We build load handling devices to order for stacker crane makers and for the dealers who refit older cranes.
Several cold-store customers now want pallets stored two deep on both sides of the aisle, and we have no telescopic pallet fork for that.

1. Carry pallets of up to 1,500 kg to the left and the right. The crane does all lifting.
2. Enter the 800 mm end of a 1,200 × 800 mm European pallet: two openings of 227.5 × 100 mm at 372.5 mm centres.
3. Reach 1,400 mm to the first position, where raised rails leave 250 mm free under the deck, and 2,700 mm to the second, where pallets stand on plain beams.
4. When home, be at most 1,500 mm long in the direction of reach.
5. Reach out at 0.5 m/s or more loaded, and 1 m/s empty.
6. Sag at most 60 mm at the tips under full load at full reach.
7. Fit our carriage: two rows of pads 374 mm apart. In each row, tapped M16 holes lie 67 mm to either side of the centreline, 622 and 660 mm from the middle, with a 12 mm dowel hole at 597 mm.
8. Keep the load face within 300 mm above the pads. Below them, a space 700 mm across and 550 mm deep is free.
9. Weigh at most 600 kg.
10. Run from one crane inverter, 400 V three-phase, 2.2 kW, with 24 V DC for everything else.
11. Work at −30 °C.
12. Survive a tip striking the rack, and tell the crane when both arms are home.
13. We expect 100 a year, at a works cost of about €20,000.
14. We are a steel machining shop. Only one of our milling machines takes pieces over a metre long, and it has under 3 kW for steel. We cannot grind gear teeth.

---

**What the pallet and the aisle demand**

1. *Load.* 1,500 kg is 14.7 kN, or 7.36 kN an arm. The worst case is full reach, with the load's centre 2,700 mm from the middle of the base.

2. *Three moving stages.* Two stages within a 1,500 mm home length would each have to travel 1,350 mm, which leaves almost no overlap. Three travel 900 mm each. At 1,350 mm long they keep 450 mm of overlap, where the payload's moments are 7.36 × 0.45, 1.35 and 2.25 m = 3.3, 9.9 and 16.6 kNm.

3. *Nested, not stacked.* Only 100 mm is free at the second position, so the tine is an inverted channel, 170 × 72 mm, with stage 2 inside it. With pad and chain fittings they are 92 mm deep. Stage 1 and its chain make 223 mm, which only the first position's 250 mm admits. Nesting also puts the load face 271 mm above the pads.

**Carrying 16.6 kNm on short overlaps**

4. *Base rollers.* At full reach the front pair stands at 644 mm and the hold-down rollers average 289 mm. The front pair carries 7.36 × (2,700 − 289) / 355 = 50 kN, and the stages' own weight adds about 5 kN. That is 28 kN a roller. A 62 mm track roller bears 44 kN.

5. *Inner rollers.* The same sum gives 32 kN on four 40 mm rollers between stages 1 and 2, and 13 kN on four 32 mm rollers under the tine. Plain sliding pads would be cheaper, but their friction would use up the 2.2 kW. Acetal guides do only the sideways work.

6. *Stages 1 and 2 in 42CrMo4.* Rollers run directly on their milled tracks. A base roller's 28 kN on 22 mm of contact makes 0.418 × √(28,000 × 210,000 / (22 × 31)) = about 1,200 MPa, and this steel endures roughly 800 MPa unhardened. The tracks therefore need surface hardening, which isn't in the model yet; its depth is to be worked out and the result tested. Stage 1's skirts are 14 mm thick at the ends, where its lips hold down 21 kN a side under the payload alone, and 7 mm between them, which saves about 8 kg a stage. The tine carries its rollers instead of tracks, so S355 will do. Pockets 6 mm deep under its web save about 7 kg.

7. *Lead-ins.* A loaded stage meets its next roller out of line, so every track flares at both ends.

**One motor for two arms and six moving stages**

8. *One gearmotor and a cross shaft.* A motor per arm needs electronic synchronising and a second inverter. One motor serves the cost aim and the supply. A double cardan joint links the arms, so they need not stand exactly in line.

9. *Rack and gear row.* A single pinion in the middle would lose the 1,350 mm rack after 675 mm. Pinions are needed near both ends, and a row of nine gears joins them. Five reach the rack. Four lowered idlers keep those five turning the same way, and the drop of 15.6° lets a returning rack meet each pinion in phase.

10. *Leaf chains above that.* A gear of this size is 108 mm over its tips, too deep for the opening. Two opposed chains per stage, round pulleys on the stage below, give travels of 1 : 2 : 3.

11. *Torque.* Under the payload alone, the roller forces on an arm add up to about 168 kN. At 1.5 % rolling drag that is 2.5 kN. Accelerating 750 kg at 0.4 m/s² adds 3 × 0.3 = 0.9 kN at the rack. Two arms on 50 mm pitch radius need 2 × 3.4 kN × 0.05 m = 340 Nm, before gear losses. The 2.2 kW motor with a 38 : 1 reducer gives 500 Nm at 38 rpm.

12. *Speed.* 38 rpm is 3.98 rad/s × 0.05 m × 3 = 0.6 m/s at the tine. Empty, the inverter runs the motor at 100 Hz, for 1.2 m/s at half the torque.

13. *A strike.* A friction clutch slips at 550 Nm. If one tip takes it all, that is 550 / 0.05 / 3 = 3.7 kN at the tip, 3.7 kN in the tine's chain and 7.3 kN in the chain to stage 2. Chain fittings are sized for this. The other arm and its load also move beyond the clutch; what their sudden stop adds must still be calculated.

14. *Drive below the pads.* A leg of the gear train takes the cross shaft 177 mm below the mounting face, clear of the moving stages. The motor lies crosswise under the arms, and a roller chain outside the right arm joins the two.

**Knowing where the tips are**

15. Nothing electrical rides on a moving stage. Two switches confirm that the left stage 1 is within 3 mm of centre. Under each tine a light barrier sees a reflector only while that tine is home, so a tine left out by a parted chain shows too. An absolute encoder on the cross shaft keeps the position after the clutch slips.

16. On the right arm, cams work a slow switch at 855 mm and a limit switch at 905 mm of stage 1's travel. A buffer follows at 930 mm and a hard stop at 940 mm.

17. The left arm's and the motor's leads run to a terminal box, the right arm's sensors to a distributor. The leads enter both from below.

**Making 100 a year with one long, light machine**

- Stages and tine: roughed from bar by a shop with a stronger mill, then finished on the long machine. Grooves are straight, with T-slot cutters for the lips.
- Base walls: 10 mm 42CrMo4 plate, laser cut, which keeps four long pieces a fork off the long machine except for their holes. Each pair is reamed together. A cast base would need a pattern and long machining.
- Gears: 16MnCr5, hobbed and case hardened, teeth unground. Each mesh of two gears has 0.16 mm of backlash, and the rack's teeth are 0.25 mm thin, because stage 1 sinks onto its rollers.
- Studs, pins and pulleys: turned, with bearing surfaces ground.
- Hubs: aluminium 7075, turned and milled.
- Guard, box and brackets: 1.5 and 2 mm sheet, cut and bent.
- Bought: gearmotor, clutch, cardan joint, rollers, bearings, chains, sensors. Electrical parts, buffers and grease are ordered for −30 °C.
- The arms are alike, not mirrored, so most pieces double their batch.

**Building from the gears outward**

1. Press the axles into the right wall; add stub shaft, gears, spacers and cover; close with the left wall and fit the feet.
2. Press in the roller studs; fit rollers, guides and sensors.
3. Equip stage 1 on the bench and run it in, which turns the free gears.
4. Slide in stage 2, then the tine; fit stops and chains; tension opposing chains together.
5. Clamp the hub on the right arm's shaft, then join the arms by the cardan shaft with the tips level.
6. Fit motor, clutch, drive chain, guard and wiring; grease; proof load at 125 %.

For service, each roller and pulley has a flush nipple, each leaf chain a tensioner, and a jack bolt tightens the drive chain. Each hub slides back 3 mm to free the cardan shaft.

**Check against the brief**

1. Payload 1,500 kg: the base rollers suffice by calculation, but their tracks need hardening. The drive's 500 Nm against 340 Nm must also cover the stages' own weight, gear losses and cold grease, so the drive, the other rollers and the stages are to be tested under load.
2. Pallet openings: the sizes fit, with 28 mm at the tighter side and 8 mm in height at the second position. The 8 mm is a weak spot: the droop of the empty fork comes out of it and the crane must level accurately. So the droop is to be calculated, the levelling accuracy asked of the crane maker, and entry at full reach tested.
3. Reach 2,700 mm: met, 3 × 900 mm. First position: met, 223 mm in 250 mm.
4. Home length: met, 1,350 of 1,500 mm.
5. Speed: met by calculation, 0.6 and 1.2 m/s against 0.5 and 1 m/s.
6. Sag: estimated at 47 mm, to be tested. The opening leaves no depth for a stiffer stage 2.
7. Carriage pattern: met, rows 374 mm apart, bolts 67 mm off the centreline at 622 and 660 mm, dowels at 597 mm.
8. Load face: met, 271 of 300 mm. Space below: met, 474 of 550 mm deep and about 622 of 700 mm across.
9. Mass: met by estimate, 2 × (31 + 48 + 68 + 73) + 75 = 515 kg of 600 kg; to be weighed.
10. Supply: met, one 2.2 kW motor, with brake, encoders and sensors on 24 V DC.
11. −30 °C: electrical parts, buffers and grease are specified for it; to be tested. The clutch must be ordered for it too, and the S355 of tines and feet in a grade with proven toughness at that cold.
12. Strike and home signals: provided; clutch setting to be tested. Whether the chains survive a strike stays open until the other arm's share is known.
13. Cost: not costed, so the €20,000 stays unproven until bought parts, steel, hours, roughing and hardening are priced. One motor, like arms, laser-cut walls and standard rollers serve it.
14. Shop limits: no ground teeth, at the price of an estimated 6 mm of play at the tips. Milling is the other weak spot: done wholly on the long machine, about 21 hours for a stage 1 and 10 for a stage 2 would make 6,200 hours a year, before the tines, the racks and the walls' holes. That is more than two shifts give, so roughing of stages 1 and 2 and of the tines goes out to a shop with a stronger mill. This limit stays missed until the hours left on the long machine are worked out and fit its shifts. Before release for 100 a year, the price of the roughing, which counts toward the €20,000, must be known too.

design.py (build123d, millimetres) builds the pieces and their assembly, and ends with product, the parts list, where each made piece names the folder of its shop programs. Its other words: bodies: what moves as one, the first standing still; joins: how the copies of a body hold; joints: a tree, each at 0 in the pose drawn; stops: copies that meet at the end of a range; couples: gears, screws, belts and cables; cables: drawn only; order: each copy with the way it comes from, and how far; show: about six seconds of the product at work; stands: false if it is held, hung or bolted down; mounted: what a wall, door or bench holds; bends: pressed aside as the other moves; part_of: the larger machine; carries: the load of its use; yearly: how many are made in a year; spec: the ratings, loads, sizes and flows of such a product; drives: what moves each axis; tools: tool points with their payload; tolerances: datums, sizes and fits that matter, by piece. Part 1 of 4:

FILE: design.py
"""Telescopic pallet fork for a stacker crane: two arms, each a base and three stages that travel 1 : 2 : 3."""
import math
from functools import cache
from itertools import accumulate

from build123d import *


# ---------------------------------------------------------------- sizes
# In an arm, x runs across from its middle, y along from the middle of each stage, and z up from the top of the tine.
LENGTH = 1350  # of the base and of every stage, for a 1200 mm pallet
HALF = LENGTH / 2
ARM_X = 187
TOP = 742  # top of the tines above the lowest point
WORK_STROKE = 900  # of each stage on the one below, to either side
# The controller must be under 0.12 m/s at the slow switch, or it brakes there: a loaded fork then stands by 892, and after the limit switch by 921.
SLOW_STROKE, LIMIT_STROKE, BUFFER_STROKE, STROKE = 855, 905, 930, 940  # the last is the hard stop
OUT = 850
TRACK_PLAY = 0.2  # of a roller in its groove
GUIDE_PLAY = 0.15  # at each side guide
PRESS, BEARING_PRESS = 0.03, 0.015  # interference of studs, pins, dowels and needle cups, and of the ball bearings in the gears
HOUSING_PLAY = 0.015  # the middle of H7: a stub shaft's outer rings stand still under their load, and slide into their housings

# Tine
TINE_W, TINE_H, TINE_WEB, TINE_WALL, TINE_R, TINE_FILLET = 170, 72, 13, 10, 12, 3
TINE_IN = TINE_W / 2 - TINE_WALL
PAD_W, PAD_L, PAD_T = 104, 1310, 3
TINE_ROLLER = (12, 32, 15)  # bore, diameter, width
TINE_ROLLER_Z = -53
TINE_ROLLERS_Y = (255, 291, 583, 619, 655)
TINE_GUIDE_Y = 437
RELIEF_W, RELIEF_DEPTH, RELIEF_R, RELIEFS = 140, 6, 9, ((-570, 180), (0, 740), (570, 180))  # pockets under the web, with middle and length

# Stage 2
S2_W, S2_TOP, S2_BOTTOM = 146, -19, -80
S2_WEB_IN, S2_WEB_OUT, S2_MOUTH, S2_LIPS_W, S2_LIPS_Z = 38.5, 57, 34, 80, -85
S2_ROOT_R, TRACK_ROOT_R = 3, 1.5  # of the inner and the outer tracks
CHANNEL_W, CHANNEL_Z = 12, -25.5
WINDOW_W, RETURN_Z, RETURN_END = 11, -76, -50  # of each pulley's window, and of the channel from it along the underside
OIL_HOLE_D, OIL_HOLE_PITCH, OIL_HOLES = 10, 180, 8  # down to the inner tracks

# Lead-ins, as run and rise: a loaded stage meets its next roller up to 1.5 mm out of line, and 1 mm to the side
TRACK_LEAD, LIP_LEAD, SIDE_LEAD, CHANNEL_LEAD, RACK_LEAD = (24, 2), (20, 3), (20, 2), (12, 1), (25, 3)
S1_CUTTER_D, S2_CUTTER_D, T_CUTTER_W, LIP_LEAD_SPREAD = 76, 68, 20, 5  # the lips' lead-ins have the curve of the T-slot cutter
S1_SIDE_LEAD_H, S2_SIDE_LEAD_H = 36, 28

SPINE_W, SPINE_TOP, WAIST_W, WAIST_Z, WAIST_R = 28, -32, 10, -66, 1.5
S1_W, DECK_TOP, DECK_UNDER, S1_BOTTOM = 124, -108, -120, -197
S1_END_W, S1_END_Y, SKIRT_IN, S1_MOUTH, S1_ROOT_R = 138, 410, 55, 58, 4
SPINE_ROLLER = (17, 40, 21)
SPINE_ROLLER_Z = -50
SPINE_ROLLERS = ((250, 0), (300, 0), (600, 0.05), (650, -0.05))  # place and rise: the end pair follows the slope of the loaded stage 2
GUIDE_Y, GUIDE_L, GUIDE_H, GUIDE_SCREWS, GUIDE_LEAD = 450, 240, 26, 160, (10, 2)

# Rollers sit on plain, ground studs that are pressed into reamed seats
JOURNAL_PLAY, CLIP_PLAY = 0.02, 0.1
TINE_STUD = dict(seat=18, head=20.9, countersink=21.6, recess=0.5)  # its head lies flush in the tine's wall
SHAFT_CLIPS = {12: dict(t=1, groove=11.5, edge=0.8, back=1.8, lug=3.3, lug_w=3.4, hole=1.7, gap=3.3),  # DIN 471
               17: dict(t=1, groove=16.2, edge=1.2, back=2.3, lug=3.8, lug_w=3.4, hole=1.7, gap=3.3),
               25: dict(t=1.2, groove=23.9, edge=1.7, back=3, lug=4.4, lug_w=4, hole=2, gap=4.2)}
NIPPLE_D, NIPPLE_L, GREASE_D = 4, 5, 2.5  # a flush grease nipple and a cross hole for every roller and pulley
FINE = 1.5  # pitch of the fine threads from M12 up

# Rack and gears
MODULE, TEETH, FACE = 4, 25, 30
BACKLASH = 0.08  # off each tooth of a gear
RACK_BACKLASH = 0.25  # off each tooth of the rack, which sinks into the mesh as stage 1 lies down on its rollers
PITCH_R = MODULE * TEETH / 2
RACK_PITCH = math.pi * MODULE
RACK_H, RACK_SINK, RACK_PLAY, RACK_SCREW_GRIP, RACK_DOWEL = 20, 3, 0.1, 5, (8, 14)  # it lies in a groove of the deck
RACK_SCREWS_Y = [(14 * k - 49) * RACK_PITCH for k in range(8)]  # each in a tooth gap
RACK_DOWEL_Y = RACK_PITCH / 2  # behind a tooth: the groove sets the rack straight, and this one dowel sets its phase
RACK_SEAT = DECK_UNDER + RACK_SINK
RACK_Z = RACK_SEAT - RACK_H + MODULE  # pitch line
IDLER_ANGLE = 15.588  # at this drop the rack meets every pinion in phase
LEG_ANGLE = 29  # of the gear train down to the cross shaft, from the upright
GEAR_BEARING = (25, 52, 20.6)
GEAR_SHOULDER_D, CLIP_GROOVE, CLIP_T = 46, (55, 2.15), 2
AXLE_BORE, RING_BORE, RING_D = 14, 25.5, 32


def toward(point, length, angle):
    return point[0] + length * math.cos(math.radians(angle)), point[1] + length * math.sin(math.radians(angle))


ROW_STEP, ROW_DROP = toward((0, 0), 2 * PITCH_R, IDLER_ANGLE)
ROW = [(k * ROW_STEP, RACK_Z - PITCH_R - k % 2 * ROW_DROP) for k in range(-4, 5)]  # five pinions, four lowered idlers
LEG_WAY = 90 - LEG_ANGLE
SHAFT = toward(ROW[0], -6 * PITCH_R, LEG_WAY)  # y and z of the cross shaft
AXLES = [toward(SHAFT, 2 * PITCH_R * k, LEG_WAY) for k in (1, 2)] + ROW  # in the order in which they are driven


def on_leg(along, across):
    return toward(toward(SHAFT, along, LEG_WAY), across, LEG_WAY - 90)


def meshed(angle, way):
    """Heading of a tooth of the next gear, which lies in the direction way."""
    return (2 * way - angle + 180 + 180 / TEETH) % (360 / TEETH)


SHAFT_ANGLE = meshed(90 + math.degrees((ROW[0][0] + OUT) / PITCH_R), LEG_WAY) + 14 * 360 / TEETH  # of its keys, from y toward z
GEAR_ANGLES = list(accumulate([LEG_WAY] * 3 + [-IDLER_ANGLE, IDLER_ANGLE] * 4, meshed, initial=SHAFT_ANGLE))[1:]


# Base: two walls with the gears between them
WALL_T, WALL_GAP, WALL_TOP, WALL_BOTTOM, BELLY_Z, BELLY_Y, LEG_R, WALL_FILLET = 10, 32, -123, -250, -270, (430, 530), 64, 15
WALL_X = WALL_GAP / 2 + WALL_T
GEAR_FLOAT = 0.2  # of each bearing on its axle, so that the left wall closes on blocks and spacers alone
RING_T = (WALL_GAP - GEAR_BEARING[2]) / 2 - GEAR_FLOAT
BASE_ROLLER = (25, 62, 25)
BASE_ROLLER_Z = DECK_UNDER - (BASE_ROLLER[1] + TRACK_PLAY) / 2
BASE_ROLLERS_Y, BASE_GUIDE_Y = (253, 325, 644), 485
SPACER_D, SPACER_ACROSS, SPACER_Z = 20, 48, -256
SPACERS = [(on_leg(PITCH_R, s * SPACER_ACROSS), LEG_WAY - s * 90) for s in (-1, 1)] + [((y, SPACER_Z), -90) for y in (-193, 10, 400)]  # each with the way to the cover
COVER_W, COVER_T, COVER_R, COVER_END = WALL_GAP - 1, 2, 6, 589  # a strip closes the gear case from foot to foot, and holds its grease
GEAR_NIPPLES = [on_leg(3 * PITCH_R, 0), toward(ROW[5], PITCH_R, IDLER_ANGLE)]  # each beside a mesh
FOOT_Y, FOOT_W, FOOT_L, FOOT_T, FOOT_R, FOOT_SLOT = 630, 182, 90, 20, 6, 2
FOOT_BOLT_X, FOOT_BOLTS_Y, FOOT_DOWEL_Y = 67, (-8, 30), -33
FOOT_SLOT_W = 2 * WALL_X + 0.4
FOOT_Z = WALL_BOTTOM + FOOT_SLOT - FOOT_T  # the mounting face
BLOCK_L, BLOCK_H, BLOCK_SCREW_Y, BLOCK_SCREW_Z, BLOCK_DOWEL = 80, 58, 22, 43, (12, 50)

# Side guides: thickness, and how far their screws' heads lie under the sliding face
TINE_GUIDE = (TINE_IN - S2_WEB_OUT - GUIDE_PLAY, 1)
STAGE_GUIDE = (S2_WEB_IN - SPINE_W / 2 - GUIDE_PLAY, 1)
BASE_GUIDE = (SKIRT_IN - WALL_X - GUIDE_PLAY, 3)

# Leaf chains LL0822, of 175 pitches to the tine and 177 to stage 2, and their fittings
LEAF_PITCH, LEAF_H, LEAF_T, LEAF_PIN, LEAF_LINKS, LEAF_D = 12.7, 11, 1.6, 4.45, 4, 9
CLEVIS_W, CLEVIS_SLOT, CLEVIS_DEPTH, CLEVIS_PIN, CLEVIS_HOLE = 7.4, 3.5, 13, 6, 4.5  # the fork leaves room in the channel for its pin's head and clip
CHAIN_PIN = dict(head=7, head_t=1, edge=0.8)
E_CLIP = dict(groove=3.2, d=7, t=0.6, play=0.05, opening=2.7)  # DIN 6799
TINE_CHAIN_X, TINE_CHAIN_Z, TINE_PULLEY_Y, TINE_PULLEY_R, TINE_PULLEY_W = 48.5, -19.5, 575, 31.5, 10.4
MID_CHAIN_Z = TINE_CHAIN_Z - 2 * TINE_PULLEY_R  # both chain pairs have a strand at this height
STAGE_CHAIN_X, STAGE_PULLEY_Y, STAGE_PULLEY_R, STAGE_PULLEY_W, PULLEY_GROOVE, PULLEY_FLANGE = 79, 480, 66, 15, 10, 5
PULLEY_HUB, PULLEY_HOLES = (56, 2), dict(d=22, pcd=84, count=6)
STAGE_PULLEY_Z, LOW_CHAIN_Z = MID_CHAIN_Z - STAGE_PULLEY_R, MID_CHAIN_Z - 2 * STAGE_PULLEY_R
WINDOW_Y = (TINE_PULLEY_Y - 31, TINE_PULLEY_Y + 41)
TINE_NEEDLES, STAGE_NEEDLES = (12, 16, 10), (40, 47, 12)
PULLEY_PIN, PULLEY_PIN_SINK = (12, 18), 0.25
PULLEY_STUD = dict(head=50, head_t=2, journal=40, journal_l=18, seat=15, seat_play=0.03, seat_l=12, pcd=26)
TINE_ANCHOR_Y, TINE_ANCHOR, TINE_ANCHOR_SCREWS = 419.5, (10, 54, 11.7), (20, 44)
ANCHOR_Y = 570  # stop faces of the base and stage anchors
STAGE_ANCHOR = dict(inner=40.5, notch=56, notch_l=49, rib=73.5, outer=84.5, length=101, foot=9, height=12, screw_x=50, screws=(61, 89))  # it hangs 92 mm under the pad's top
BRACKET_Y, BRACKET_Z = 600, -96.5
BRACKET = dict(reach=TINE_CHAIN_X - WAIST_W / 2, rim=12, height=20, arm=16, foot=20, ends=(0, 66), fillet=7, screw=8, screws=(32, 56))
BASE_ANCHOR = dict(reach=STAGE_CHAIN_X - WALL_X, rim=18, height=20, arm=24, foot=20, ends=(-72, 24), fillet=11, screw=10, screws=(-60, -20))
BOLT_D, BOLT_L, BOLT_THREAD, BOLT_OUT = 12, 95, 76, 58  # its nuts travel more than two pitches of the chain

# Stops. Stage 1 meets a buffer and then the horn of the base anchor; its stop block bears on the shoulder of the thick end.
BUFFER_D, BUFFER_L, BUFFER_STUD, BUFFER_Z = 25, 25, (8, 8), -173
HORN = dict(width=26, top=-160 - LOW_CHAIN_Z, stop=-187.5 - LOW_CHAIN_Z, recess=BUFFER_L - (STROKE - BUFFER_STROKE))
STOP_BLOCK = dict(plate=10, striker=35, length=S1_END_Y - (STROKE - ANCHOR_Y), height=115, striker_h=37, screw_y=27, screws_z=(62, 25), thread=6.5)
TINE_STOP, TINE_STOP_R, TINE_STOP_X, TINE_STOP_SINK, S2_STOP_Y = (16, 30, 8), 5, 9.5, 3, 515
TINE_STOP_Y = STROKE - S2_STOP_Y + TINE_STOP[1]

# Cross shaft; z of these pieces runs outward from the middle of their arm
SHAFT_BEARING, DRIVE_BEARING, END_FLOAT = (35, 72, 17), (35, 72, 27), 0.15  # the second, beside the sprocket, carries 16 kN and bears 28
SHAFT_D, JOURNAL_D, GEAR_SEAT_D, COLLAR_D, SHOULDER, BOSS_D = 34.98, 35.01, 40, 46, 17, 54
SHAFT_IN, DRIVE_SHAFT_OUT, ENCODER_SHAFT_OUT, TAIL = -88, 93, 38, (11.98, 26)
GEAR_KEY, END_KEY, KEY_DEPTH, KEYWAY_DEPTH = (12, 8, 28), (10, 8, 40), 5, 3.3  # DIN 6885, two in each hub and one in the clamp hub
HUB_KEY_Z, SPROCKET_KEY_Z = -64, 71
HOUSING = dict(spigot=84, flange=118, flange_t=11, lip=62, lip_t=3, pcd=102, stay_pcd=96)
HUB_X, HUB_D, HUB_L, HUB_FLANGE, HUB_GAP, CAP_SCREW_X, CAP_SEAT = 94, 124, 53, 24, 1, 38, 26  # each hub slides back 3 mm to free the cardan shaft
CARDAN = dict(flange=120, flange_t=9, pcd=101.5, spigot=75, spigot_l=2.5, joint=48, ear=22, span=40, fork=27, waist=56)  # DIN 120 flange: eight holes and a 75 H7 recess
SPIGOT = (CARDAN["spigot"] - 0.03, CARDAN["spigot_l"] - 0.2)  # of each hub
CAP_ANGLE = 45  # of the hub's cap from the side opposite its key

# Gearmotor and chain drive
ROLLER_CHAIN = dict(pitch=25.4, links=34, roller=15.88, inside=17.02, inner=25.45, pin=8.28, width=36.1, height=21.08, plate=3.1)  # 16B-1
SPROCKET = dict(teeth=15, t=16.2, tips=133.5, hub=70, length=40)
SPROCKET_R = ROLLER_CHAIN["pitch"] / 2 / math.sin(math.pi / SPROCKET["teeth"])
CHAIN_SPAN = (ROLLER_CHAIN["links"] - SPROCKET["teeth"]) / 2 * ROLLER_CHAIN["pitch"]
CHAIN_ANGLE, CHAIN_X = -14, 59
MOTOR = toward(SHAFT, CHAIN_SPAN, CHAIN_ANGLE)
RATIO, LAY_RATIO, LAY_OFFSET = 38, 6.25, 85
REDUCER = dict(r=106, top_r=84, depth=110, wall=7, spigot=130, pcd=165, shaft=40, shaft_end=69)
MOTOR_SIDE, MOTOR_CORNER, MOTOR_NECK, MOTOR_Z = 240, 45, 126, (-122, -152, -172, -385, -545)  # flange, neck, shoulder, rear shield, cowl
MOTOR_BOX, MOTOR_BOX_Z = (150, 96, 158), -279
PLATE_T, MOTOR_PLATE_R, MOTOR_PLATE_SCREWS = 12, 100, [on_leg(a, b) for a in (125, 215) for b in (-42, 46)]
PLATE_TRAVEL, PLATE_WASHER = 10, (10.5, 25, 4)  # across the leg, to tension the chain; DIN 7349 washers bridge the slots
JACK = dict(along=20, across=94, length=54, width=20, height=18, screws=32, axis=8, head=5.3)  # its bolt takes the chain's pull
MOTOR_PLATE_BORE = REDUCER["spigot"] + 0.5
CLUTCH = dict(d=96, flange=10, lining=4, neck=62, plate=5, spring=5, nut=11)
POST_L, GUARD_W, GUARD_H, SHEET, BEND_R = 60, 170, 60, 1.5, 1.5
GUARD_L = CHAIN_SPAN + GUARD_W
POST_SPOTS = [(0, -22), (0, 22), (CHAIN_SPAN / 2 + 72, 50), (CHAIN_SPAN / 2 + 50, -72)]  # along and across the chain, from its middle
POSTS = [toward(toward(SHAFT, CHAIN_SPAN / 2 + along, CHAIN_ANGLE), across, CHAIN_ANGLE + 90) for along, across in POST_SPOTS]

# Sensors. Left arm: two centre switches and the terminal box. Right arm: a slow and a limit switch for each side, and their distributor.
# Under each tine a light barrier sees a reflector while the tine itself is within 10 mm of centre.
SWITCH_X, SWITCH_D, SWITCH_L, SENSING = 57, 12, 52, 2
FLAG, FLAG_SCREWS, CAM, CAM_SCREWS, CAM_Y = (12, 30, 5), 16, (12, 90, 5), 60, 605  # a cam keeps its switches on up to the hard stop, and meets them nowhere else
CENTRE_Y, CENTRE_WINDOW = 50, 3
FLAG_Y = CENTRE_Y + FLAG[1] / 2 - CENTRE_WINDOW  # both centre switches are on only while stage 1 is within 3 mm of centre
SLOW_Y, LIMIT_Y = (stroke - CAM_Y + CAM[1] / 2 for stroke in (SLOW_STROKE, LIMIT_STROKE))
SWITCH_Z = S1_BOTTOM - FLAG[2] - SENSING
BARRIER_X, BARRIER_Y, BARRIER_Z, REFLECTOR = TINE_W / 2 - TINE_WALL / 2, -562, -230, (9, 20, 1)
ANGLE = dict(t=2, r=2, width=48, rim=11, drop=34, screws=28, screw_z=24, travel=6)
SWITCH_ANGLE_Z, BARRIER_ANGLE_Z = -228, -246  # the barrier's bracket stands upside down
DISTRIBUTOR = dict(y=150, z=-254, length=150, height=34, depth=30, screws=136, ports=6, pitch=22)
PLUG = dict(d=15, length=36, thread=8)
BOX_Y, BOX_Z, BOX_L, BOX_W, BOX_POSTS = 150, -306, 220, 140, (80, 54)
GASKET_W, GASKET_T, GASKET_SQUEEZE = 6, 3, 1  # the box's edge squeezes the foam by a third
BOX_H = POST_L + SHEET - GASKET_T + GASKET_SQUEEZE  # the posts set the squeeze
LID_H, LID_PLAY = 14, 4
GLANDS_Y, POWER_GLAND_Y, SOCKET_Z, STRIP_Z = [-46 + 22 * k for k in range(5)], -70, 28, -2
EARTH_SPOT, LID_EARTH_SPOT = (-96, 22), (0, -30)
STRIP_PITCH, STRIP_POLES, STRIPS_X = 8, 8, (-70, 0, 70)  # one strip for power, two for signals
LEAD_D, POWER_D, CLIP_WALL, CLIP_REACH = 5, 10, 1.5, 9
CLIP_Z = -256
LEFT_CLIPS = [(on_leg(150, 38), LEG_WAY)] + [((y, CLIP_Z), 0) for y in (-245, -120, -10, 330)]  # screw and heading; each holds one lead
RIGHT_CLIPS = [((y, CLIP_Z), 0) for y in (-245, -120)]  # each holds three

# ---------------------------------------------------------------- holes
X, Y, Z = Vector(1, 0, 0), Vector(0, 1, 0), Vector(0, 0, 1)
SIDES = (-1, 1)
COARSE = {4: 0.7, 6: 1, 8: 1.25, 10: 1.5, 12: 1.75, 16: 2}
CORE = {4: 3.3, 6: 5, 8: 6.8, 10: 8.5, 12: 10.2}
CLEARANCE = {2.5: 2.9, 4: 4.5, 6: 6.6, 8: 9, 10: 11, 12: 13.5, 16: 17.5}
COUNTERBORE = {6: 11, 12: 25}  # the larger takes a flange head
POINT = 0.3  # length of a drill's point, in diameters
LOW = (Align.CENTER, Align.CENTER, Align.MIN)
HIGH = (Align.CENTER, Align.CENTER, Align.MAX)


def both(values):
    return [side * v for side in SIDES for v in values]


def plain(at, along, d, through):
    return dict(at=tuple(at), along=tuple(along), d=d, depth=through + POINT * d + 1)


def clear(at, along, size, through):
    return plain(at, along, CLEARANCE[size], through)


def sunk(at, along, size, through, sink=0):
    """For a countersunk screw, ISO 10642."""
    return dict(clear(at, along, size, through), countersink=round(2.24 * size + 2 * sink, 2))


def tapped(at, along, size, length, pitch=None, blind=False):
    d, pitch = (size - pitch, pitch) if pitch else (CORE[size], COARSE[size])
    thread = length if blind else length + 2 * pitch
    return dict(at=tuple(at), along=tuple(along), d=d, depth=thread + 1.6 * pitch + POINT * d, tap=size, tap_depth=thread, pitch=pitch, length=length)


def reamed(at, along, d, through):
    return dict(plain(at, along, round(d) - (0.2 if d <= 13 else 0.5), through), ream=d, countersink=round(d) + 1)


def drill(holes):
    """Cuts the holes into the part that is being built."""
    for hole in holes:
        d, tip = hole.get("ream", hole["d"]), POINT * hole["d"]
        with Locations(Plane(hole["at"], z_dir=-Vector(hole["along"]))):
            Cylinder(d / 2, hole["depth"] - tip, align=HIGH, mode=Mode.SUBTRACT)
            with Locations((0, 0, tip - hole["depth"])):
                Cone(0, hole["d"] / 2, tip, align=HIGH, mode=Mode.SUBTRACT)
            if "tap" in hole:
                Cylinder(hole["tap"] / 2, hole["tap_depth"], align=HIGH, mode=Mode.SUBTRACT)
            if "countersink" in hole:
                Cone(0, hole["countersink"] / 2, hole["countersink"] / 2, align=HIGH, mode=Mode.SUBTRACT)


def thread(male, d, pitch, start, end):
    return {"male": male, "d": d, "pitch": pitch, "from": list(start), "to": list(end)}


def threads_of(holes):
    return [thread(False, h["tap"], h["pitch"], h["at"], Vector(h["at"]) + Vector(h["along"]) * h["length"]) for h in holes if "tap" in h]


def circle_of(pcd, first=45, count=4):
    return [toward((0, 0), pcd / 2, first + k * 360 / count) for k in range(count)]


def guide_screws(middle):
    return both([middle - GUIDE_SCREWS / 2, middle + GUIDE_SCREWS / 2])


def grease_holes(end, bearing, radius, out=X):
    """A nipple's seat in the end face at one height, and the cross hole at another that opens under the bearing."""
    return [reamed((0, 0, end), Z * math.copysign(1, bearing - end), NIPPLE_D - PRESS, abs(end - bearing) + 1), plain(out * radius + Z * bearing, -out, GREASE_D, radius - 2)]


def journal_length(roller):
    bore, _, width = roller
    return width + SHAFT_CLIPS[bore]["t"] + CLIP_PLAY + SHAFT_CLIPS[bore]["edge"]


def journal_holes(roller, face, way=1):
    """For the roller that stands on a face at that height."""
    return grease_holes(way * (face + journal_length(roller)), way * (face + roller[2] / 2), roller[0] / 2)


BLOCK_SCREWS = [(y, WALL_BOTTOM + BLOCK_SCREW_Z) for y in both([FOOT_Y - BLOCK_SCREW_Y, FOOT_Y + BLOCK_SCREW_Y])]
BLOCK_DOWELS = [(y, WALL_BOTTOM + BLOCK_SCREW_Z) for y in both([FOOT_Y])]
STUD_SCREWS = circle_of(PULLEY_STUD["pcd"], 90, 3)
CARDAN_SCREWS = circle_of(CARDAN["pcd"], 22.5, 8)
HOUSING_SCREWS = [(SHAFT[0] + y, SHAFT[1] + z) for y, z in circle_of(HOUSING["pcd"], LEG_WAY + 45)]

SPINE_STUDS = [(s * y, SPINE_ROLLER_Z + rise) for s in SIDES for y, rise in SPINE_ROLLERS]
BASE_STUDS = [(y, BASE_ROLLER_Z) for y in both(BASE_ROLLERS_Y)]
STOP_BLOCK_SCREWS = [(STOP_BLOCK["screw_y"], z) for z in STOP_BLOCK["screws_z"]]
DISTRIBUTOR_SCREWS = [(DISTRIBUTOR["y"] + y, DISTRIBUTOR["z"]) for y in both([DISTRIBUTOR["screws"] / 2])]

TINE_HOLES = [h for s in SIDES for h in (
    *[dict(reamed((s * TINE_W / 2, y, TINE_ROLLER_Z), -s * X, TINE_STUD["seat"], TINE_WALL + 1), countersink=TINE_STUD["countersink"]) for y in both(TINE_ROLLERS_Y)],
    *[tapped((s * TINE_W / 2, y, TINE_ROLLER_Z), -s * X, 6, TINE_WALL) for y in guide_screws(TINE_GUIDE_Y)],
    *[sunk((s * TINE_CHAIN_X, -s * (TINE_ANCHOR_Y + y), 0), -Z, 6, TINE_WEB) for y in TINE_ANCHOR_SCREWS],
    tapped((s * TINE_STOP_X, -s * TINE_STOP_Y, 0), -Z, 6, TINE_WEB - TINE_STOP_SINK))]
S2_T = S2_TOP - SPINE_ROLLER_Z - (SPINE_ROLLER[1] + TRACK_PLAY) / 2
S2_HOLES = [plain((0, (k - (OIL_HOLES - 1) / 2) * OIL_HOLE_PITCH, S2_TOP), -Z, OIL_HOLE_D, S2_T) for k in range(OIL_HOLES)] + [h for s in SIDES for h in (
    reamed((s * S2_WEB_OUT, s * TINE_PULLEY_Y, TINE_CHAIN_Z - TINE_PULLEY_R), -s * X, PULLEY_PIN[0] - PRESS, S2_WEB_OUT - S2_WEB_IN + 1),
    *[tapped((s * STAGE_ANCHOR["screw_x"], s * (ANCHOR_Y + y), S2_BOTTOM), Z, 8, 13, blind=True) for y in STAGE_ANCHOR["screws"]],
    tapped((s * TINE_STOP_X, s * S2_STOP_Y, S2_TOP - TINE_STOP_SINK), -Z, 6, S2_T - TINE_STOP_SINK))]
S1_HOLES = [
    *[reamed((SPINE_W / 2, *spot), -X, SPINE_ROLLER[0], SPINE_W + 1) for spot in SPINE_STUDS],
    *[tapped((SPINE_W / 2, y, SPINE_ROLLER_Z), -X, 6, SPINE_W) for y in guide_screws(GUIDE_Y)],
    *[tapped((0, y, RACK_SEAT), Z, 6, 9, blind=True) for y in RACK_SCREWS_Y],
    reamed((0, RACK_DOWEL_Y, RACK_SEAT), Z, RACK_DOWEL[0] - PRESS, RACK_DOWEL[1] / 2 - 0.5),
    *[h for s in SIDES for h in (
        reamed((s * S1_END_W / 2, -s * STAGE_PULLEY_Y, STAGE_PULLEY_Z), -s * X, PULLEY_STUD["seat"], S1_END_W / 2 - SKIRT_IN + 1),
        *[tapped((s * S1_END_W / 2, s * (y - STAGE_PULLEY_Y), STAGE_PULLEY_Z + z), -s * X, 6, S1_END_W / 2 - SKIRT_IN) for y, z in STUD_SCREWS],
        *[tapped((s * S1_W / 2, s * (y - S1_END_Y), S1_BOTTOM + z), -s * X, 8, S1_W / 2 - SKIRT_IN) for y, z in STOP_BLOCK_SCREWS],
        *[tapped((s * WAIST_W / 2, -s * (BRACKET_Y + y), BRACKET_Z), -s * X, BRACKET["screw"], WAIST_W) for y in BRACKET["screws"]],
        *[tapped((s * SWITCH_X, s * middle + y, S1_BOTTOM), Z, 4, 6.5, blind=True) for middle, apart in ((FLAG_Y, FLAG_SCREWS), (-CAM_Y, CAM_SCREWS)) for y in both([apart / 2])])]]
RACK_BACK = RACK_H - MODULE
RACK_HOLES = [clear((0, y, RACK_BACK), -Z, 6, RACK_SCREW_GRIP) for y in RACK_SCREWS_Y] + [reamed((0, RACK_DOWEL_Y, RACK_BACK), -Z, RACK_DOWEL[0], RACK_DOWEL[1] / 2)]


def wall_holes(side):
    """In the flat: x along the arm, y up. The left wall carries the grease nipples and the terminal box, the right one the motor plate and the distributor."""
    def tap(size, spots):
        return [tapped((*p, WALL_T), -Z, size, WALL_T) for p in spots]

    def ream(d, spots):
        return [reamed((*p, WALL_T), -Z, d, WALL_T + 1) for p in spots]

    def tie(size, spots):
        return tap(size, spots) if side > 0 else [clear((*p, WALL_T), -Z, size, WALL_T) for p in spots]

    angles = [(y, SWITCH_ANGLE_Z - ANGLE["screw_z"]) for y in (CENTRE_Y, SLOW_Y, LIMIT_Y)] + [(BARRIER_Y, BARRIER_ANGLE_Z + ANGLE["screw_z"])]
    sensors = [(side * y + dy, z) for y, z in angles for dy in both([ANGLE["screws"] / 2])]
    if side > 0:
        own = tap(10, MOTOR_PLATE_SCREWS) + tap(6, [spot for spot, _ in RIGHT_CLIPS]) + tap(4, DISTRIBUTOR_SCREWS)
    else:
        own = tap(6, [spot for spot, _ in LEFT_CLIPS] + [(BOX_Y + y, BOX_Z + BOX_POSTS[1]) for y in both(BOX_POSTS[:1])]) + ream(NIPPLE_D - PRESS, GEAR_NIPPLES)
    return [*ream(GEAR_BEARING[0], AXLES), *ream(BASE_ROLLER[0], BASE_STUDS), *tap(6, [(y, BASE_ROLLER_Z) for y in guide_screws(BASE_GUIDE_Y)] + HOUSING_SCREWS + sensors),
            *tap(BASE_ANCHOR["screw"], [(side * (ANCHOR_Y + y), LOW_CHAIN_Z) for y in BASE_ANCHOR["screws"]]),
            *tie(10, BLOCK_SCREWS + [spot for spot, _ in SPACERS]), *ream(BLOCK_DOWEL[0] - PRESS * (side > 0), BLOCK_DOWELS), *own]


def bracket_holes(b):
    return [*[clear((0, y, 0), X, b["screw"], b["foot"]) for y in b["screws"]], plain((b["reach"], 0, 0), Y, BOLT_D + 0.5, b["arm"])]


def flag_holes(sizes, apart):
    return [sunk((0, y, sizes[2]), -Z, 4, sizes[2]) for y in both([apart / 2])]


# Crane carriage: four M16 bolts and a 12 mm dowel in each foot
FOOT_BOLT_SPOTS = [(x, y) for x in both([FOOT_BOLT_X]) for y in FOOT_BOLTS_Y]
FOOT_HOLES = [*[clear((*p, 0), Z, 16, FOOT_T) for p in FOOT_BOLT_SPOTS], *[sunk((0, y, 0), Z, 12, FOOT_T) for y in both([BLOCK_SCREW_Y])], reamed((FOOT_BOLT_X, FOOT_DOWEL_Y, 0), Z, 12 - PRESS, FOOT_T + 1)]
BLOCK_HOLES = [h for y in both([BLOCK_SCREW_Y]) for h in (tapped((0, y, 0), Z, 12, 25, blind=True), clear((WALL_GAP / 2, y, BLOCK_SCREW_Z), -X, 10, WALL_GAP))]
BLOCK_HOLES += [reamed((WALL_GAP / 2, 0, BLOCK_SCREW_Z), -X, BLOCK_DOWEL[0], WALL_GAP + 1)]
SPACER_HOLES = [tapped((SPACER_D / 2, 0, 0), -X, 4, (SPACER_D - CLEARANCE[10]) / 2)]
COVER_HOLES = [clear((*toward(spot, SPACER_D / 2 + COVER_T, way), 0), (*toward((0, 0), -1, way), 0), 4, COVER_T) for spot, way in SPACERS]
TINE_STUD_HOLES = journal_holes(TINE_ROLLER, 0)
PULLEY_STUD_TOP = PULLEY_STUD["journal_l"] + PULLEY_STUD["head_t"]
PULLEY_STUD_HOLES = [sunk((*p, PULLEY_STUD_TOP), -Z, 6, PULLEY_STUD_TOP) for p in STUD_SCREWS] + grease_holes(PULLEY_STUD_TOP, STAGE_CHAIN_X - S1_END_W / 2, PULLEY_STUD["journal"] / 2, -Y)
PULLEY_PIN_OUT = S2_WEB_OUT - PULLEY_PIN_SINK - TINE_CHAIN_X  # its outer end, from the middle of the pulley
PULLEY_PIN_HOLES = grease_holes(PULLEY_PIN_OUT, 0, PULLEY_PIN[0] / 2)
STAGE_PULLEY_HOLES = [plain((*p, STAGE_PULLEY_W / 2), -Z, PULLEY_HOLES["d"], STAGE_PULLEY_W) for p in circle_of(PULLEY_HOLES["pcd"], 0, PULLEY_HOLES["count"])]
TINE_ANCHOR_HOLES = [*[tapped((0, y, 0), -Z, 6, TINE_ANCHOR[2]) for y in TINE_ANCHOR_SCREWS], plain((TINE_ANCHOR[0] / 2, CLEVIS_PIN, TINE_CHAIN_Z + TINE_WEB), -X, CLEVIS_HOLE, TINE_ANCHOR[0])]
STAGE_ANCHOR_PIN = (STAGE_CHAIN_X, CLEVIS_PIN - CLEVIS_DEPTH, MID_CHAIN_Z - S2_BOTTOM)
STAGE_ANCHOR_HOLES = [*[sunk((STAGE_ANCHOR["screw_x"], y, -STAGE_ANCHOR["foot"]), Z, 8, STAGE_ANCHOR["foot"]) for y in STAGE_ANCHOR["screws"]],
                      plain((STAGE_ANCHOR["outer"], *STAGE_ANCHOR_PIN[1:]), -X, CLEVIS_HOLE, STAGE_ANCHOR["outer"] - STAGE_ANCHOR["rib"])]
BUFFER_SEAT = (BASE_ANCHOR["reach"] + BASE_ANCHOR["rim"] - HORN["width"] / 2, HORN["recess"], BUFFER_Z - LOW_CHAIN_Z)
BASE_ANCHOR_HOLES = bracket_holes(BASE_ANCHOR) + [tapped(BUFFER_SEAT, Y, BUFFER_STUD[0], BASE_ANCHOR["arm"] - HORN["recess"])]
BOLT_HOLES = [plain((BOLT_D / 2, 0, CLEVIS_PIN), -X, CLEVIS_HOLE, BOLT_D)]
STOP_BLOCK_SEATS = [(length, thick, thick + STOP_BLOCK["thread"] - length) for length, thick in ((16, STOP_BLOCK["plate"]), (40, STOP_BLOCK["striker"]))]  # screw, metal, head's depth
STOP_BLOCK_HOLES = [sunk((thick, *spot), -X, 8, thick, sink) for (_, thick, sink), spot in zip(STOP_BLOCK_SEATS, STOP_BLOCK_SCREWS)]
TINE_STOP_HOLES = [sunk((0, 0, TINE_STOP[2]), -Z, 6, TINE_STOP[2])]
HOUSING_END = WALL_X + HOUSING["flange_t"]
HOUSING_HOLES = [*[sunk((*p, HOUSING_END), -Z, 6, HOUSING["flange_t"]) for p in circle_of(HOUSING["pcd"])], *[tapped((*p, HOUSING_END), -Z, 4, HOUSING["flange_t"]) for p in circle_of(HOUSING["stay_pcd"], 0, 2)]]
SET_SCREW_Z = ARM_X - HUB_X + HUB_KEY_Z
KEYED_HUB_HOLES = [*[tapped((*p, 0), Z, 10, 18, blind=True) for p in CARDAN_SCREWS], tapped((HUB_D / 2, 0, SET_SCREW_Z), -X, 10, HUB_D / 2 - 20)]
CAP_W = HUB_L - HUB_FLANGE - HUB_GAP
CLAMP_HUB_HOLES = [*[tapped((*p, 0), Z, 10, 18, blind=True) for p in CARDAN_SCREWS], *[tapped((-HUB_GAP / 2, y, HUB_L - CAP_W / 2), -X, 12, 27, blind=True) for y in both([CAP_SCREW_X])]]
CAP_HOLES = [clear((HUB_GAP / 2, y, CAP_W / 2), X, 12, CAP_SEAT) for y in both([CAP_SCREW_X])]
REDUCER_SCREWS = [(MOTOR[0] + y, MOTOR[1] + z) for y, z in circle_of(REDUCER["pcd"])]
JACK_SCREWS = [on_leg(JACK["along"] + x, JACK["across"]) for x in both([JACK["screws"] / 2])]
MOTOR_PLATE_HOLES = [*[sunk((*p, PLATE_T), -Z, size, PLATE_T) for size, spots in ((10, REDUCER_SCREWS), (8, JACK_SCREWS)) for p in spots], *[tapped((*p, PLATE_T), -Z, 6, PLATE_T) for p in POSTS]]
JACK_HOLES = [*[tapped((x, 0, 0), Z, 8, JACK["height"]) for x in both([JACK["screws"] / 2])], tapped((0, -JACK["width"] / 2, JACK["axis"]), Y, 8, JACK["width"])]
STRIP_SCREWS = [(middle + x, STRIP_Z) for middle in STRIPS_X for x in both([(STRIP_POLES / 2 - 1) * STRIP_PITCH])]
BOX_POST_SPOTS = [(x, y) for y in both(BOX_POSTS[1:]) for x in both(BOX_POSTS[:1])]


# ---------------------------------------------------------------- shapes that several pieces share
def section(points):
    """Half a section of radius and height, to be turned about z."""
    with BuildSketch(Plane.XZ) as half:
        Polygon(*points, align=None)
    return half.sketch


def ring_section(bore, d, z0, z1, edge=0.5):
    a, b = bore / 2, d / 2
    return [(a + edge, z0), (b - edge, z0), (b, z0 + edge), (b, z1 - edge), (b - edge, z1), (a + edge, z1), (a, z1 - edge), (a, z0 + edge)]


def hexagon(flats, z=0):
    with BuildSketch(Plane.XY.offset(z)) as outline:
        RegularPolygon(flats / 2, 6, major_radius=False)
    return outline.sketch


@cache
def toothed_outline():
    """Involute teeth of 20 degrees, one centred on x."""
    pressure = math.radians(20)
    base, tip, root = PITCH_R * math.cos(pressure), PITCH_R + MODULE, PITCH_R - 1.25 * MODULE

    def half_tooth(r):
        roll = math.acos(min(base / r, 1))
        return math.degrees((math.pi * MODULE / 2 - BACKLASH) / (2 * PITCH_R) + math.tan(pressure) - pressure - math.tan(roll) + roll)

    radii, step = [base + (tip - base) * (k / 5) ** 1.5 for k in range(6)], 360 / TEETH
    with BuildSketch() as outline:
        with BuildLine():
            for k in range(TEETH):
                rising = [toward((0, 0), r, k * step - half_tooth(r)) for r in radii]
                falling = [toward((0, 0), r, k * step + half_tooth(r)) for r in reversed(radii)]
                Spline(*rising)
                ThreePointArc(rising[-1], toward((0, 0), tip, k * step), falling[0])
                Spline(*falling)
                gap = [toward((0, 0), r, (k + 0.5) * step + a) for r, a in ((root + 0.5, -2.2), (root, -1), (root, 1), (root + 0.5, 2.2))]
                ThreePointArc(falling[-1], *gap[:2])
                Line(*gap[1:3])
                ThreePointArc(*gap[2:], toward((0, 0), base, (k + 1) * step - half_tooth(base)))
        make_face()
    return outline.sketch


def trough(plane, across, height):
    """Section of a sheet with two sides bent up; outside sizes."""
    with BuildSketch(plane) as profile:
        with Locations((0, height)):
            RectangleRounded(across, 2 * height, BEND_R + SHEET)
            RectangleRounded(across - 2 * SHEET, 2 * (height - SHEET), BEND_R, mode=Mode.SUBTRACT)
            Rectangle(2 * across, 2 * height, align=(Align.CENTER, Align.MIN), mode=Mode.SUBTRACT)
    return profile.sketch


def tray(length, width, height):
    with BuildPart() as part:
        for plane, across, along in ((Plane.XZ, length, width), (Plane.YZ, width, length)):
            extrude(trough(plane, across, height), amount=along / 2 - BEND_R - SHEET, both=True)
    return part.part


# ---------------------------------------------------------------- stages
def stop_pockets(y):
    with BuildSketch() as pockets:
        with Locations(*[(s * TINE_STOP_X, s * y) for s in SIDES]):
            RectangleRounded(TINE_STOP[0] + 0.1, TINE_STOP[1] + 0.1, TINE_STOP_R)
    return pockets.sketch


def chain_slots(start):
    """The pulley windows, or the channels that run on from them back to start."""
    with BuildSketch() as slots:
        with Locations(*[(s * TINE_CHAIN_X, s * (start + WINDOW_Y[1]) / 2) for s in SIDES]):
            SlotOverall(WINDOW_Y[1] - start, WINDOW_W, rotation=90)
    return slots.sketch


def relief_outlines():
    with BuildSketch() as outlines:
        for middle, length in RELIEFS:
            with Locations((0, middle)):
                RectangleRounded(RELIEF_W, length, RELIEF_R)
    return outlines.sketch


def make_tine():
    with BuildPart() as tine:
        Box(TINE_W, LENGTH, TINE_H, align=HIGH)
        fillet(tine.edges().filter_by(Axis.Y).group_by(Axis.Z)[-1], TINE_R)
        with BuildSketch(Plane.XZ):
            with Locations((0, -TINE_WEB - TINE_H / 2)):
                RectangleRounded(2 * TINE_IN, TINE_H, TINE_FILLET)
        extrude(amount=HALF, both=True, mode=Mode.SUBTRACT)
        extrude(Pos(0, 0, -TINE_WEB) * relief_outlines(), amount=RELIEF_DEPTH, mode=Mode.SUBTRACT)
        fillet(tine.edges().filter_by(lambda e: abs(e.center().Z + TINE_WEB - RELIEF_DEPTH) < 0.01 and abs(e.center().X) < TINE_IN), TINE_FILLET)
        extrude(Pos(0, 0, -TINE_WEB) * stop_pockets(-TINE_STOP_Y), amount=TINE_STOP_SINK, mode=Mode.SUBTRACT)
        drill(TINE_HOLES)
    return tine.part


def make_pad():
    with BuildPart() as pad:
        with BuildSketch():
            RectangleRounded(PAD_W, PAD_L, 1)
        extrude(amount=PAD_T)
    return pad.part


def flared(width, lead):
    """Outline of a groove with a lead-in at each end, along and about its middle."""
    (run, rise), h = lead, width / 2
    upper = [(HALF, h + rise), (HALF - run, h), (run - HALF, h), (-HALF, h + rise)]
    return upper + [(-y, -z) for y, z in upper]


TINE_TRACK, CHAIN_CHANNEL = flared(TINE_ROLLER[1] + TRACK_PLAY, TRACK_LEAD), flared(CHANNEL_W, CHANNEL_LEAD)


def ease_lips(width, lip, cutter):
    """Cuts the lead-ins into both ends of a T slot in the part that is being built."""
    run, rise = LIP_LEAD
    for s in SIDES:
        with BuildSketch(Plane.XY.offset(lip)) as sweep:
            with Locations((0, s * (HALF + cutter / 2 - run))):
                SlotOverall(width + 2 * LIP_LEAD_SPREAD, cutter)
        extrude(sweep.sketch, amount=T_CUTTER_W, mode=Mode.SUBTRACT)
        extrude(sweep.sketch, amount=math.hypot(run, rise), dir=Vector(0, s * run, -rise).normalized(), mode=Mode.SUBTRACT)


def ease_sides(x, way, z, height):
    """Cuts lead-ins for the guides and the studs' ends into the two faces at x, whose metal lies outward (1) or inward (-1)."""
    run, rise = SIDE_LEAD
    with BuildSketch(Plane.XY.offset(z)) as wedges:
        for s in SIDES:
            for end in SIDES:
                Polygon((s * x, end * (HALF - run)), (s * (x + way * rise), end * HALF), (s * x, end * HALF), align=None)
    extrude(wedges.sketch, amount=height / 2, dir=Z, both=True, mode=Mode.SUBTRACT)


def make_stage_two():
    inner = SPINE_ROLLER[1] + TRACK_PLAY
    with BuildPart() as stage:
        with BuildSketch(Plane.XZ):
            with Locations((0, S2_TOP)):
                Rectangle(S2_W, S2_TOP - S2_BOTTOM, align=(Align.CENTER, Align.MAX))
                Rectangle(S2_LIPS_W, S2_TOP - S2_LIPS_Z, align=(Align.CENTER, Align.MAX))
            with Locations((0, SPINE_ROLLER_Z)):  # inner tracks, open below for the spine
                RectangleRounded(2 * S2_WEB_IN, inner, S2_ROOT_R, mode=Mode.SUBTRACT)
                Rectangle(S2_MOUTH, S2_TOP - S2_BOTTOM, align=(Align.CENTER, Align.MAX), mode=Mode.SUBTRACT)
        extrude(amount=HALF, both=True)
        for y, half in TINE_TRACK[:4]:  # outer tracks, flared at the ends
            with BuildSketch(Plane.XZ.offset(-y)):
                with Locations((S2_W / 2, TINE_ROLLER_Z)):
                    RectangleRounded(S2_W - 2 * S2_WEB_OUT, 2 * half, TRACK_ROOT_R)
        track = loft(ruled=True, mode=Mode.SUBTRACT)
        mirror(track, Plane.YZ, mode=Mode.SUBTRACT)
        ease_lips(2 * S2_WEB_IN, SPINE_ROLLER_Z - inner / 2, S2_CUTTER_D)
        ease_sides(S2_WEB_IN, 1, SPINE_ROLLER_Z, S2_SIDE_LEAD_H)
        ease_sides(S2_WEB_OUT, -1, TINE_ROLLER_Z, S2_SIDE_LEAD_H)
        with BuildSketch(Plane.XY.offset(CHANNEL_Z)):  # chain channels
            with Locations(*[(x, 0) for x in both([TINE_CHAIN_X])]):
                Polygon(*CHAIN_CHANNEL, align=None, rotation=90)
        extrude(amount=S2_TOP - CHANNEL_Z, mode=Mode.SUBTRACT)
        extrude(Pos(0, 0, S2_BOTTOM) * chain_slots(RETURN_END), amount=RETURN_Z - S2_BOTTOM, mode=Mode.SUBTRACT)
        extrude(Pos(0, 0, S2_BOTTOM) * chain_slots(WINDOW_Y[0]), amount=CHANNEL_Z - S2_BOTTOM, mode=Mode.SUBTRACT)
        extrude(Pos(0, 0, S2_TOP) * stop_pockets(S2_STOP_Y), amount=-TINE_STOP_SINK, mode=Mode.SUBTRACT)
        drill(S2_HOLES)
    return stage.part


def make_stage_one():
    with BuildPart() as stage:
        with BuildSketch(Plane.XZ) as profile:
            for width, top, bottom in ((SPINE_W, SPINE_TOP, WAIST_Z), (WAIST_W, WAIST_Z, DECK_TOP), (S1_END_W, DECK_TOP, S1_BOTTOM)):
                with Locations((0, top)):
                    Rectangle(width, top - bottom, align=(Align.CENTER, Align.MAX))
            fillet(profile.vertices().filter_by(lambda v: abs(abs(v.X) - WAIST_W / 2) < 0.01), WAIST_R)
            with Locations((0, BASE_ROLLER_Z)):  # tracks for the base rollers, open below for the base
                RectangleRounded(2 * SKIRT_IN, BASE_ROLLER[1] + TRACK_PLAY, S1_ROOT_R, mode=Mode.SUBTRACT)
                Rectangle(S1_MOUTH, DECK_TOP - S1_BOTTOM, align=(Align.CENTER, Align.MAX), mode=Mode.SUBTRACT)
            with Locations((0, DECK_UNDER)):  # groove for the rack
                Rectangle(FACE + RACK_PLAY, 2 * RACK_SINK, mode=Mode.SUBTRACT)
        extrude(amount=HALF, both=True)
        with Locations(*[(x, 0, DECK_TOP) for x in both([S1_END_W / 2])]):  # the skirts are thinner between their ends
            Box(S1_END_W - S1_W, 2 * S1_END_Y, DECK_TOP - S1_BOTTOM, align=HIGH, mode=Mode.SUBTRACT)
        ease_lips(2 * SKIRT_IN, DECK_UNDER - BASE_ROLLER[1] - TRACK_PLAY, S1_CUTTER_D)
        ease_sides(SKIRT_IN, 1, BASE_ROLLER_Z, S1_SIDE_LEAD_H)
        drill(S1_HOLES)
    return stage.part


def make_rack():
    depth, (run, rise) = 1.25 * MODULE, RACK_LEAD
    gap, lean = RACK_PITCH / 4 + RACK_BACKLASH / 2, depth * math.tan(math.radians(20))
    with BuildPart() as rack:
        with BuildSketch(Plane.YZ):  # the pitch line lies at z = 0; the end teeth are eased
            Polygon((HALF, RACK_BACK), (-HALF, RACK_BACK), (-HALF, rise - MODULE), (run - HALF, -MODULE), (HALF - run, -MODULE), (HALF, rise - MODULE), align=None)
            with GridLocations(RACK_PITCH, 1, 2 * math.ceil(HALF / RACK_PITCH) + 1, 1):
                Polygon((-gap - lean, -depth), (gap + lean, -depth), (gap - lean, depth), (lean - gap, depth), align=None, mode=Mode.SUBTRACT)
        extrude(amount=FACE / 2, both=True)
        with Locations(*[(0, y, RACK_BACK - RACK_SCREW_GRIP) for y in RACK_SCREWS_Y]):  # the screws' heads lie under the roots
            Cylinder(COUNTERBORE[6] / 2, RACK_H, align=HIGH, mode=Mode.SUBTRACT)
        drill(RACK_HOLES)
    return rack.part


def journal_section(roller, face=0):
    """From the face on which the roller stands, over the circlip's groove, to the end."""
    bore, _, width = roller
    r, groove, past, end = (bore - JOURNAL_PLAY) / 2, SHAFT_CLIPS[bore]["groove"] / 2, width + SHAFT_CLIPS[bore]["t"] + CLIP_PLAY, journal_length(roller)
    return [(radius, face + z) for radius, z in ((r, 0), (r, width), (groove, width), (groove, past), (r, past), (r, end - 0.3), (r - 0.3, end), (0, end))]


def tine_stud_section():
    """The inside of the tine's wall lies at z = 0."""
    s, root = TINE_STUD, (TINE_ROLLER[0] - JOURNAL_PLAY) / 2 + TINE_STUD["recess"]
    seat, cone = (s["seat"] + PRESS) / 2, s["countersink"] / 2 - TINE_WALL
    return [(0, -TINE_WALL), (s["head"] / 2, -TINE_WALL), (s["head"] / 2, cone - s["head"] / 2), (seat, cone - seat), (seat, -s["recess"] - 0.5), (seat - 0.5, -s["recess"]),
            (root, -s["recess"]), *journal_section(TINE_ROLLER)]


def make_tine_stud():
    with BuildPart() as part:
        revolve(section(tine_stud_section()), Axis.Z)
        drill(TINE_STUD_HOLES)
    return part.part


SPINE_STUD = (SPINE_ROLLER, SPINE_W / 2, -SPINE_W / 2)  # its rollers, the faces on which they stand, and where its press seat begins
ROLLER_STUD = (BASE_ROLLER, WALL_X, WALL_GAP / 2)  # tight in the right wall, a close fit in the left


def through_stud(roller, face, start):
    journal, seat = journal_section(roller, face), (roller[0] + PRESS) / 2
    with BuildPart() as part:
        revolve(section([*[(r, -z) for r, z in journal[:0:-1]], (journal[0][0], start), (seat, start + 0.5), (seat, face - 0.5), *journal]), Axis.Z)
        drill([hole for way in SIDES for hole in journal_holes(roller, face, way)])
    return part.part


def make_spine_stud():
    return through_stud(*SPINE_STUD)


def make_roller_stud():
    return through_stud(*ROLLER_STUD)


def guide_outline(thick):
    (run, rise), end = GUIDE_LEAD, GUIDE_L / 2
    return [(-end, 0), (end, 0), (end, thick - rise), (end - run, thick), (run - end, thick), (-end, thick - rise)]


def guide_holes(thick, sink):
    return [sunk((x, 0, thick), -Z, 6, thick, sink) for x in both([GUIDE_SCREWS / 2])]


def guide(thick, sink):
    with BuildPart() as part:
        with BuildSketch(Plane.XZ):
            Polygon(*guide_outline(thick), align=None)
        extrude(amount=GUIDE_H / 2, both=True)
        drill(guide_holes(thick, sink))
    return part.part


def make_tine_guide():
    return guide(*TINE_GUIDE)


def make_stage_guide():
    return guide(*STAGE_GUIDE)


def make_base_guide():
    return guide(*BASE_GUIDE)

# ---------------------------------------------------------------- chain fittings and stops
def stage_pulley_section():
    """Its hub faces the stage."""
    tread, side, groove, bore = STAGE_PULLEY_R - LEAF_H / 2, STAGE_PULLEY_W / 2, PULLEY_GROOVE / 2, (STAGE_NEEDLES[1] - PRESS) / 2
    rim, hub, end = tread + PULLEY_FLANGE, PULLEY_HUB[0] / 2, side + PULLEY_HUB[1]
    flange = [(rim - 0.5, side), (rim, side - 0.5), (rim, groove), (tread, groove)]
    return [(bore, end - 0.5), (bore + 0.5, end), (hub, end), (hub, side), *flange, *[(r, -z) for r, z in flange[::-1]], (bore + 0.5, -side), (bore, 0.5 - side)]


def make_stage_pulley():
    with BuildPart() as pulley:
        revolve(section(stage_pulley_section()), Axis.Z)
        drill(STAGE_PULLEY_HOLES)
    return pulley.part


def make_tine_pulley():
    with BuildPart() as pulley:  # the sides of its window guide the chain
        revolve(section(ring_section(TINE_NEEDLES[1] - PRESS, 2 * TINE_PULLEY_R - LEAF_H, -TINE_PULLEY_W / 2, TINE_PULLEY_W / 2)), Axis.Z)
    return pulley.part


def make_pulley_pin():
    with BuildPart() as pin:
        with Locations((0, 0, PULLEY_PIN_OUT)):
            Cylinder(PULLEY_PIN[0] / 2, PULLEY_PIN[1], align=HIGH)
        chamfer(pin.edges().filter_by(GeomType.CIRCLE), 0.5)
        drill(PULLEY_PIN_HOLES)
    return pin.part


def pulley_stud_section(grind=0):
    s, top = PULLEY_STUD, PULLEY_STUD_TOP
    seat, journal = (s["seat"] - s["seat_play"]) / 2 + grind, s["journal"] / 2 + grind
    return [(0, -s["seat_l"]), (seat - 0.5, -s["seat_l"]), (seat, 0.5 - s["seat_l"]), (seat, 0), (journal, 0), (journal, s["journal_l"]),
            (s["head"] / 2, s["journal_l"]), (s["head"] / 2, top - 0.5), (s["head"] / 2 - 0.5, top), (0, top)]


def make_pulley_stud():
    with BuildPart() as part:
        revolve(section(pulley_stud_section()), Axis.Z)
        drill(PULLEY_STUD_HOLES)
    return part.part


def cut_fork(end):
    """Cuts a chain's fork into the part that is being built, from the plane of its end inward: the slot, and a relief on either side."""
    with Locations(end):
        with GridLocations((CLEVIS_W + CLEVIS_SLOT) / 2, 1, 3, 1):
            Box(CLEVIS_SLOT, 2 * BOLT_D, CLEVIS_DEPTH, align=LOW, mode=Mode.SUBTRACT)


def make_tine_anchor():
    with BuildPart() as anchor:
        Box(*TINE_ANCHOR, align=(Align.CENTER, Align.MIN, Align.MAX))
        cut_fork(Plane((0, 0, -TINE_ANCHOR[2] / 2), x_dir=X, z_dir=Y))
        drill(TINE_ANCHOR_HOLES)
    return anchor.part


def stage_anchor_outline():
    """Its stop face lies at y = 0; the notch clears the tine pulley's chain."""
    a = STAGE_ANCHOR
    with BuildSketch() as outline:
        Polygon((a["outer"], -CLEVIS_DEPTH), (a["outer"], a["length"]), (a["inner"], a["length"]), (a["inner"], a["notch_l"]), (a["notch"], a["notch_l"]), (a["notch"], 0),
                (a["rib"], 0), (a["rib"], -CLEVIS_DEPTH), align=None)
        fillet(outline.vertices().sort_by_distance((a["notch"], a["notch_l"], 0))[0], 3)
    return outline.sketch


def make_stage_anchor():
    a = STAGE_ANCHOR
    with BuildPart() as anchor:
        extrude(Pos(0, 0, -a["foot"]) * stage_anchor_outline(), amount=a["height"])
        Box(a["rib"], a["length"], a["height"], align=Align.MIN, mode=Mode.SUBTRACT)  # its seat under stage 2
        cut_fork(Plane((STAGE_CHAIN_X, -CLEVIS_DEPTH, 0), x_dir=X, z_dir=Y))
        drill(STAGE_ANCHOR_HOLES)
    return anchor.part


def bracket_outline(b):
    """The chain comes from -y; the foot lies on x = 0."""
    start, end = b["ends"]
    with BuildSketch() as outline:
        Rectangle(b["reach"] + b["rim"], b["arm"], align=Align.MIN)
        with Locations((0, start)):
            Rectangle(b["foot"], end - start, align=Align.MIN)
        fillet(outline.vertices().sort_by_distance((b["foot"], b["arm"] / 2, 0))[0], b["fillet"])
    return outline.sketch


def make_chain_bracket():
    with BuildPart() as bracket:
        extrude(bracket_outline(BRACKET), amount=BRACKET["height"] / 2, both=True)
        drill(bracket_holes(BRACKET))
    return bracket.part


def make_base_anchor():
    b, corner = BASE_ANCHOR, (Align.MAX, Align.MAX, Align.MIN)
    with BuildPart() as anchor:
        extrude(bracket_outline(b), amount=b["height"] / 2, both=True)
        with Locations((b["reach"] + b["rim"], b["arm"], 0)):  # the horn: below, the hard stop, and above it the seat of the buffer
            Box(HORN["width"], b["arm"], HORN["stop"], align=corner)
            Box(HORN["width"], b["arm"] - HORN["recess"], HORN["top"], align=corner)
        drill(BASE_ANCHOR_HOLES)
    return anchor.part


def tensioner_section():
    r = BOLT_D / 2
    return [(0, 0), (r - 0.5, 0), (r, 0.5), (r, BOLT_L - 1.2), (r - 1.2, BOLT_L), (0, BOLT_L)]


def make_tensioner():
    with BuildPart() as bolt:
        revolve(section(tensioner_section()), Axis.Z)
        cut_fork(Plane.XY)
        drill(BOLT_HOLES)
    return bolt.part


def make_stop_block():
    """The striker meets the base's buffer and horn, the top of the plate the anchor of stage 2."""
    s = STOP_BLOCK
    with BuildPart() as block:
        Box(s["plate"], s["length"], s["height"], align=Align.MIN)
        Box(s["striker"], s["length"], s["striker_h"], align=Align.MIN)
        drill(STOP_BLOCK_HOLES)
    return block.part


def tine_stop_outline():
    with BuildSketch() as outline:
        RectangleRounded(*TINE_STOP[:2], TINE_STOP_R)
    return outline.sketch


def make_tine_stop():
    with BuildPart() as stop:
        extrude(tine_stop_outline(), amount=TINE_STOP[2])
        drill(TINE_STOP_HOLES)
    return stop.part


# ---------------------------------------------------------------- base and gear train
def wall_outline():
    with BuildSketch() as outline:
        Polygon((-HALF, WALL_TOP), (-HALF, WALL_BOTTOM), (AXLES[1][0], WALL_BOTTOM), (AXLES[1][0], BELLY_Z), (BELLY_Y[0], BELLY_Z), (BELLY_Y[1], WALL_BOTTOM),
                (HALF, WALL_BOTTOM), (HALF, WALL_TOP), align=None)
        SlotCenterPoint(on_leg(2.5 * PITCH_R, 0), SHAFT, 2 * LEG_R)  # the leg down to the cross shaft
        fillet(outline.vertices().filter_by(lambda v: BELLY_Z - 1 < v.Y < WALL_BOTTOM + 1 and abs(v.X) < HALF - 1), WALL_FILLET)
        fillet(outline.vertices().filter_by(lambda v: abs(v.X) > HALF - 1), 3)
    return outline.sketch


def wall(side):
    with BuildPart() as part:
        extrude(wall_outline(), amount=WALL_T)
        with Locations(SHAFT):
            Hole(HOUSING["spigot"] / 2)
        drill(wall_holes(side))
    return part.part


def make_left_wall():
    return wall(-1)


def make_right_wall():
    return wall(1)


def foot_outline():
    with BuildSketch() as outline:
        RectangleRounded(FOOT_W, FOOT_L, FOOT_R)
    return outline.sketch


def make_foot():
    with BuildPart() as foot:
        extrude(foot_outline(), amount=FOOT_T)
        with Locations((0, 0, FOOT_T)):  # the slot locates the walls
            Box(FOOT_SLOT_W, FOOT_L, FOOT_SLOT, align=HIGH, mode=Mode.SUBTRACT)
        drill(FOOT_HOLES)
    return foot.part


def make_foot_block():
    with BuildPart() as block:
        Box(WALL_GAP, BLOCK_L, BLOCK_H, align=LOW)
        drill(BLOCK_HOLES)
    return block.part


def make_wall_spacer():
    with BuildPart() as spacer:
        Cylinder(SPACER_D / 2, WALL_GAP)
        chamfer(spacer.edges().filter_by(GeomType.CIRCLE), 0.5)
        Hole(CLEARANCE[10] / 2)
        drill(SPACER_HOLES)
    return spacer.part
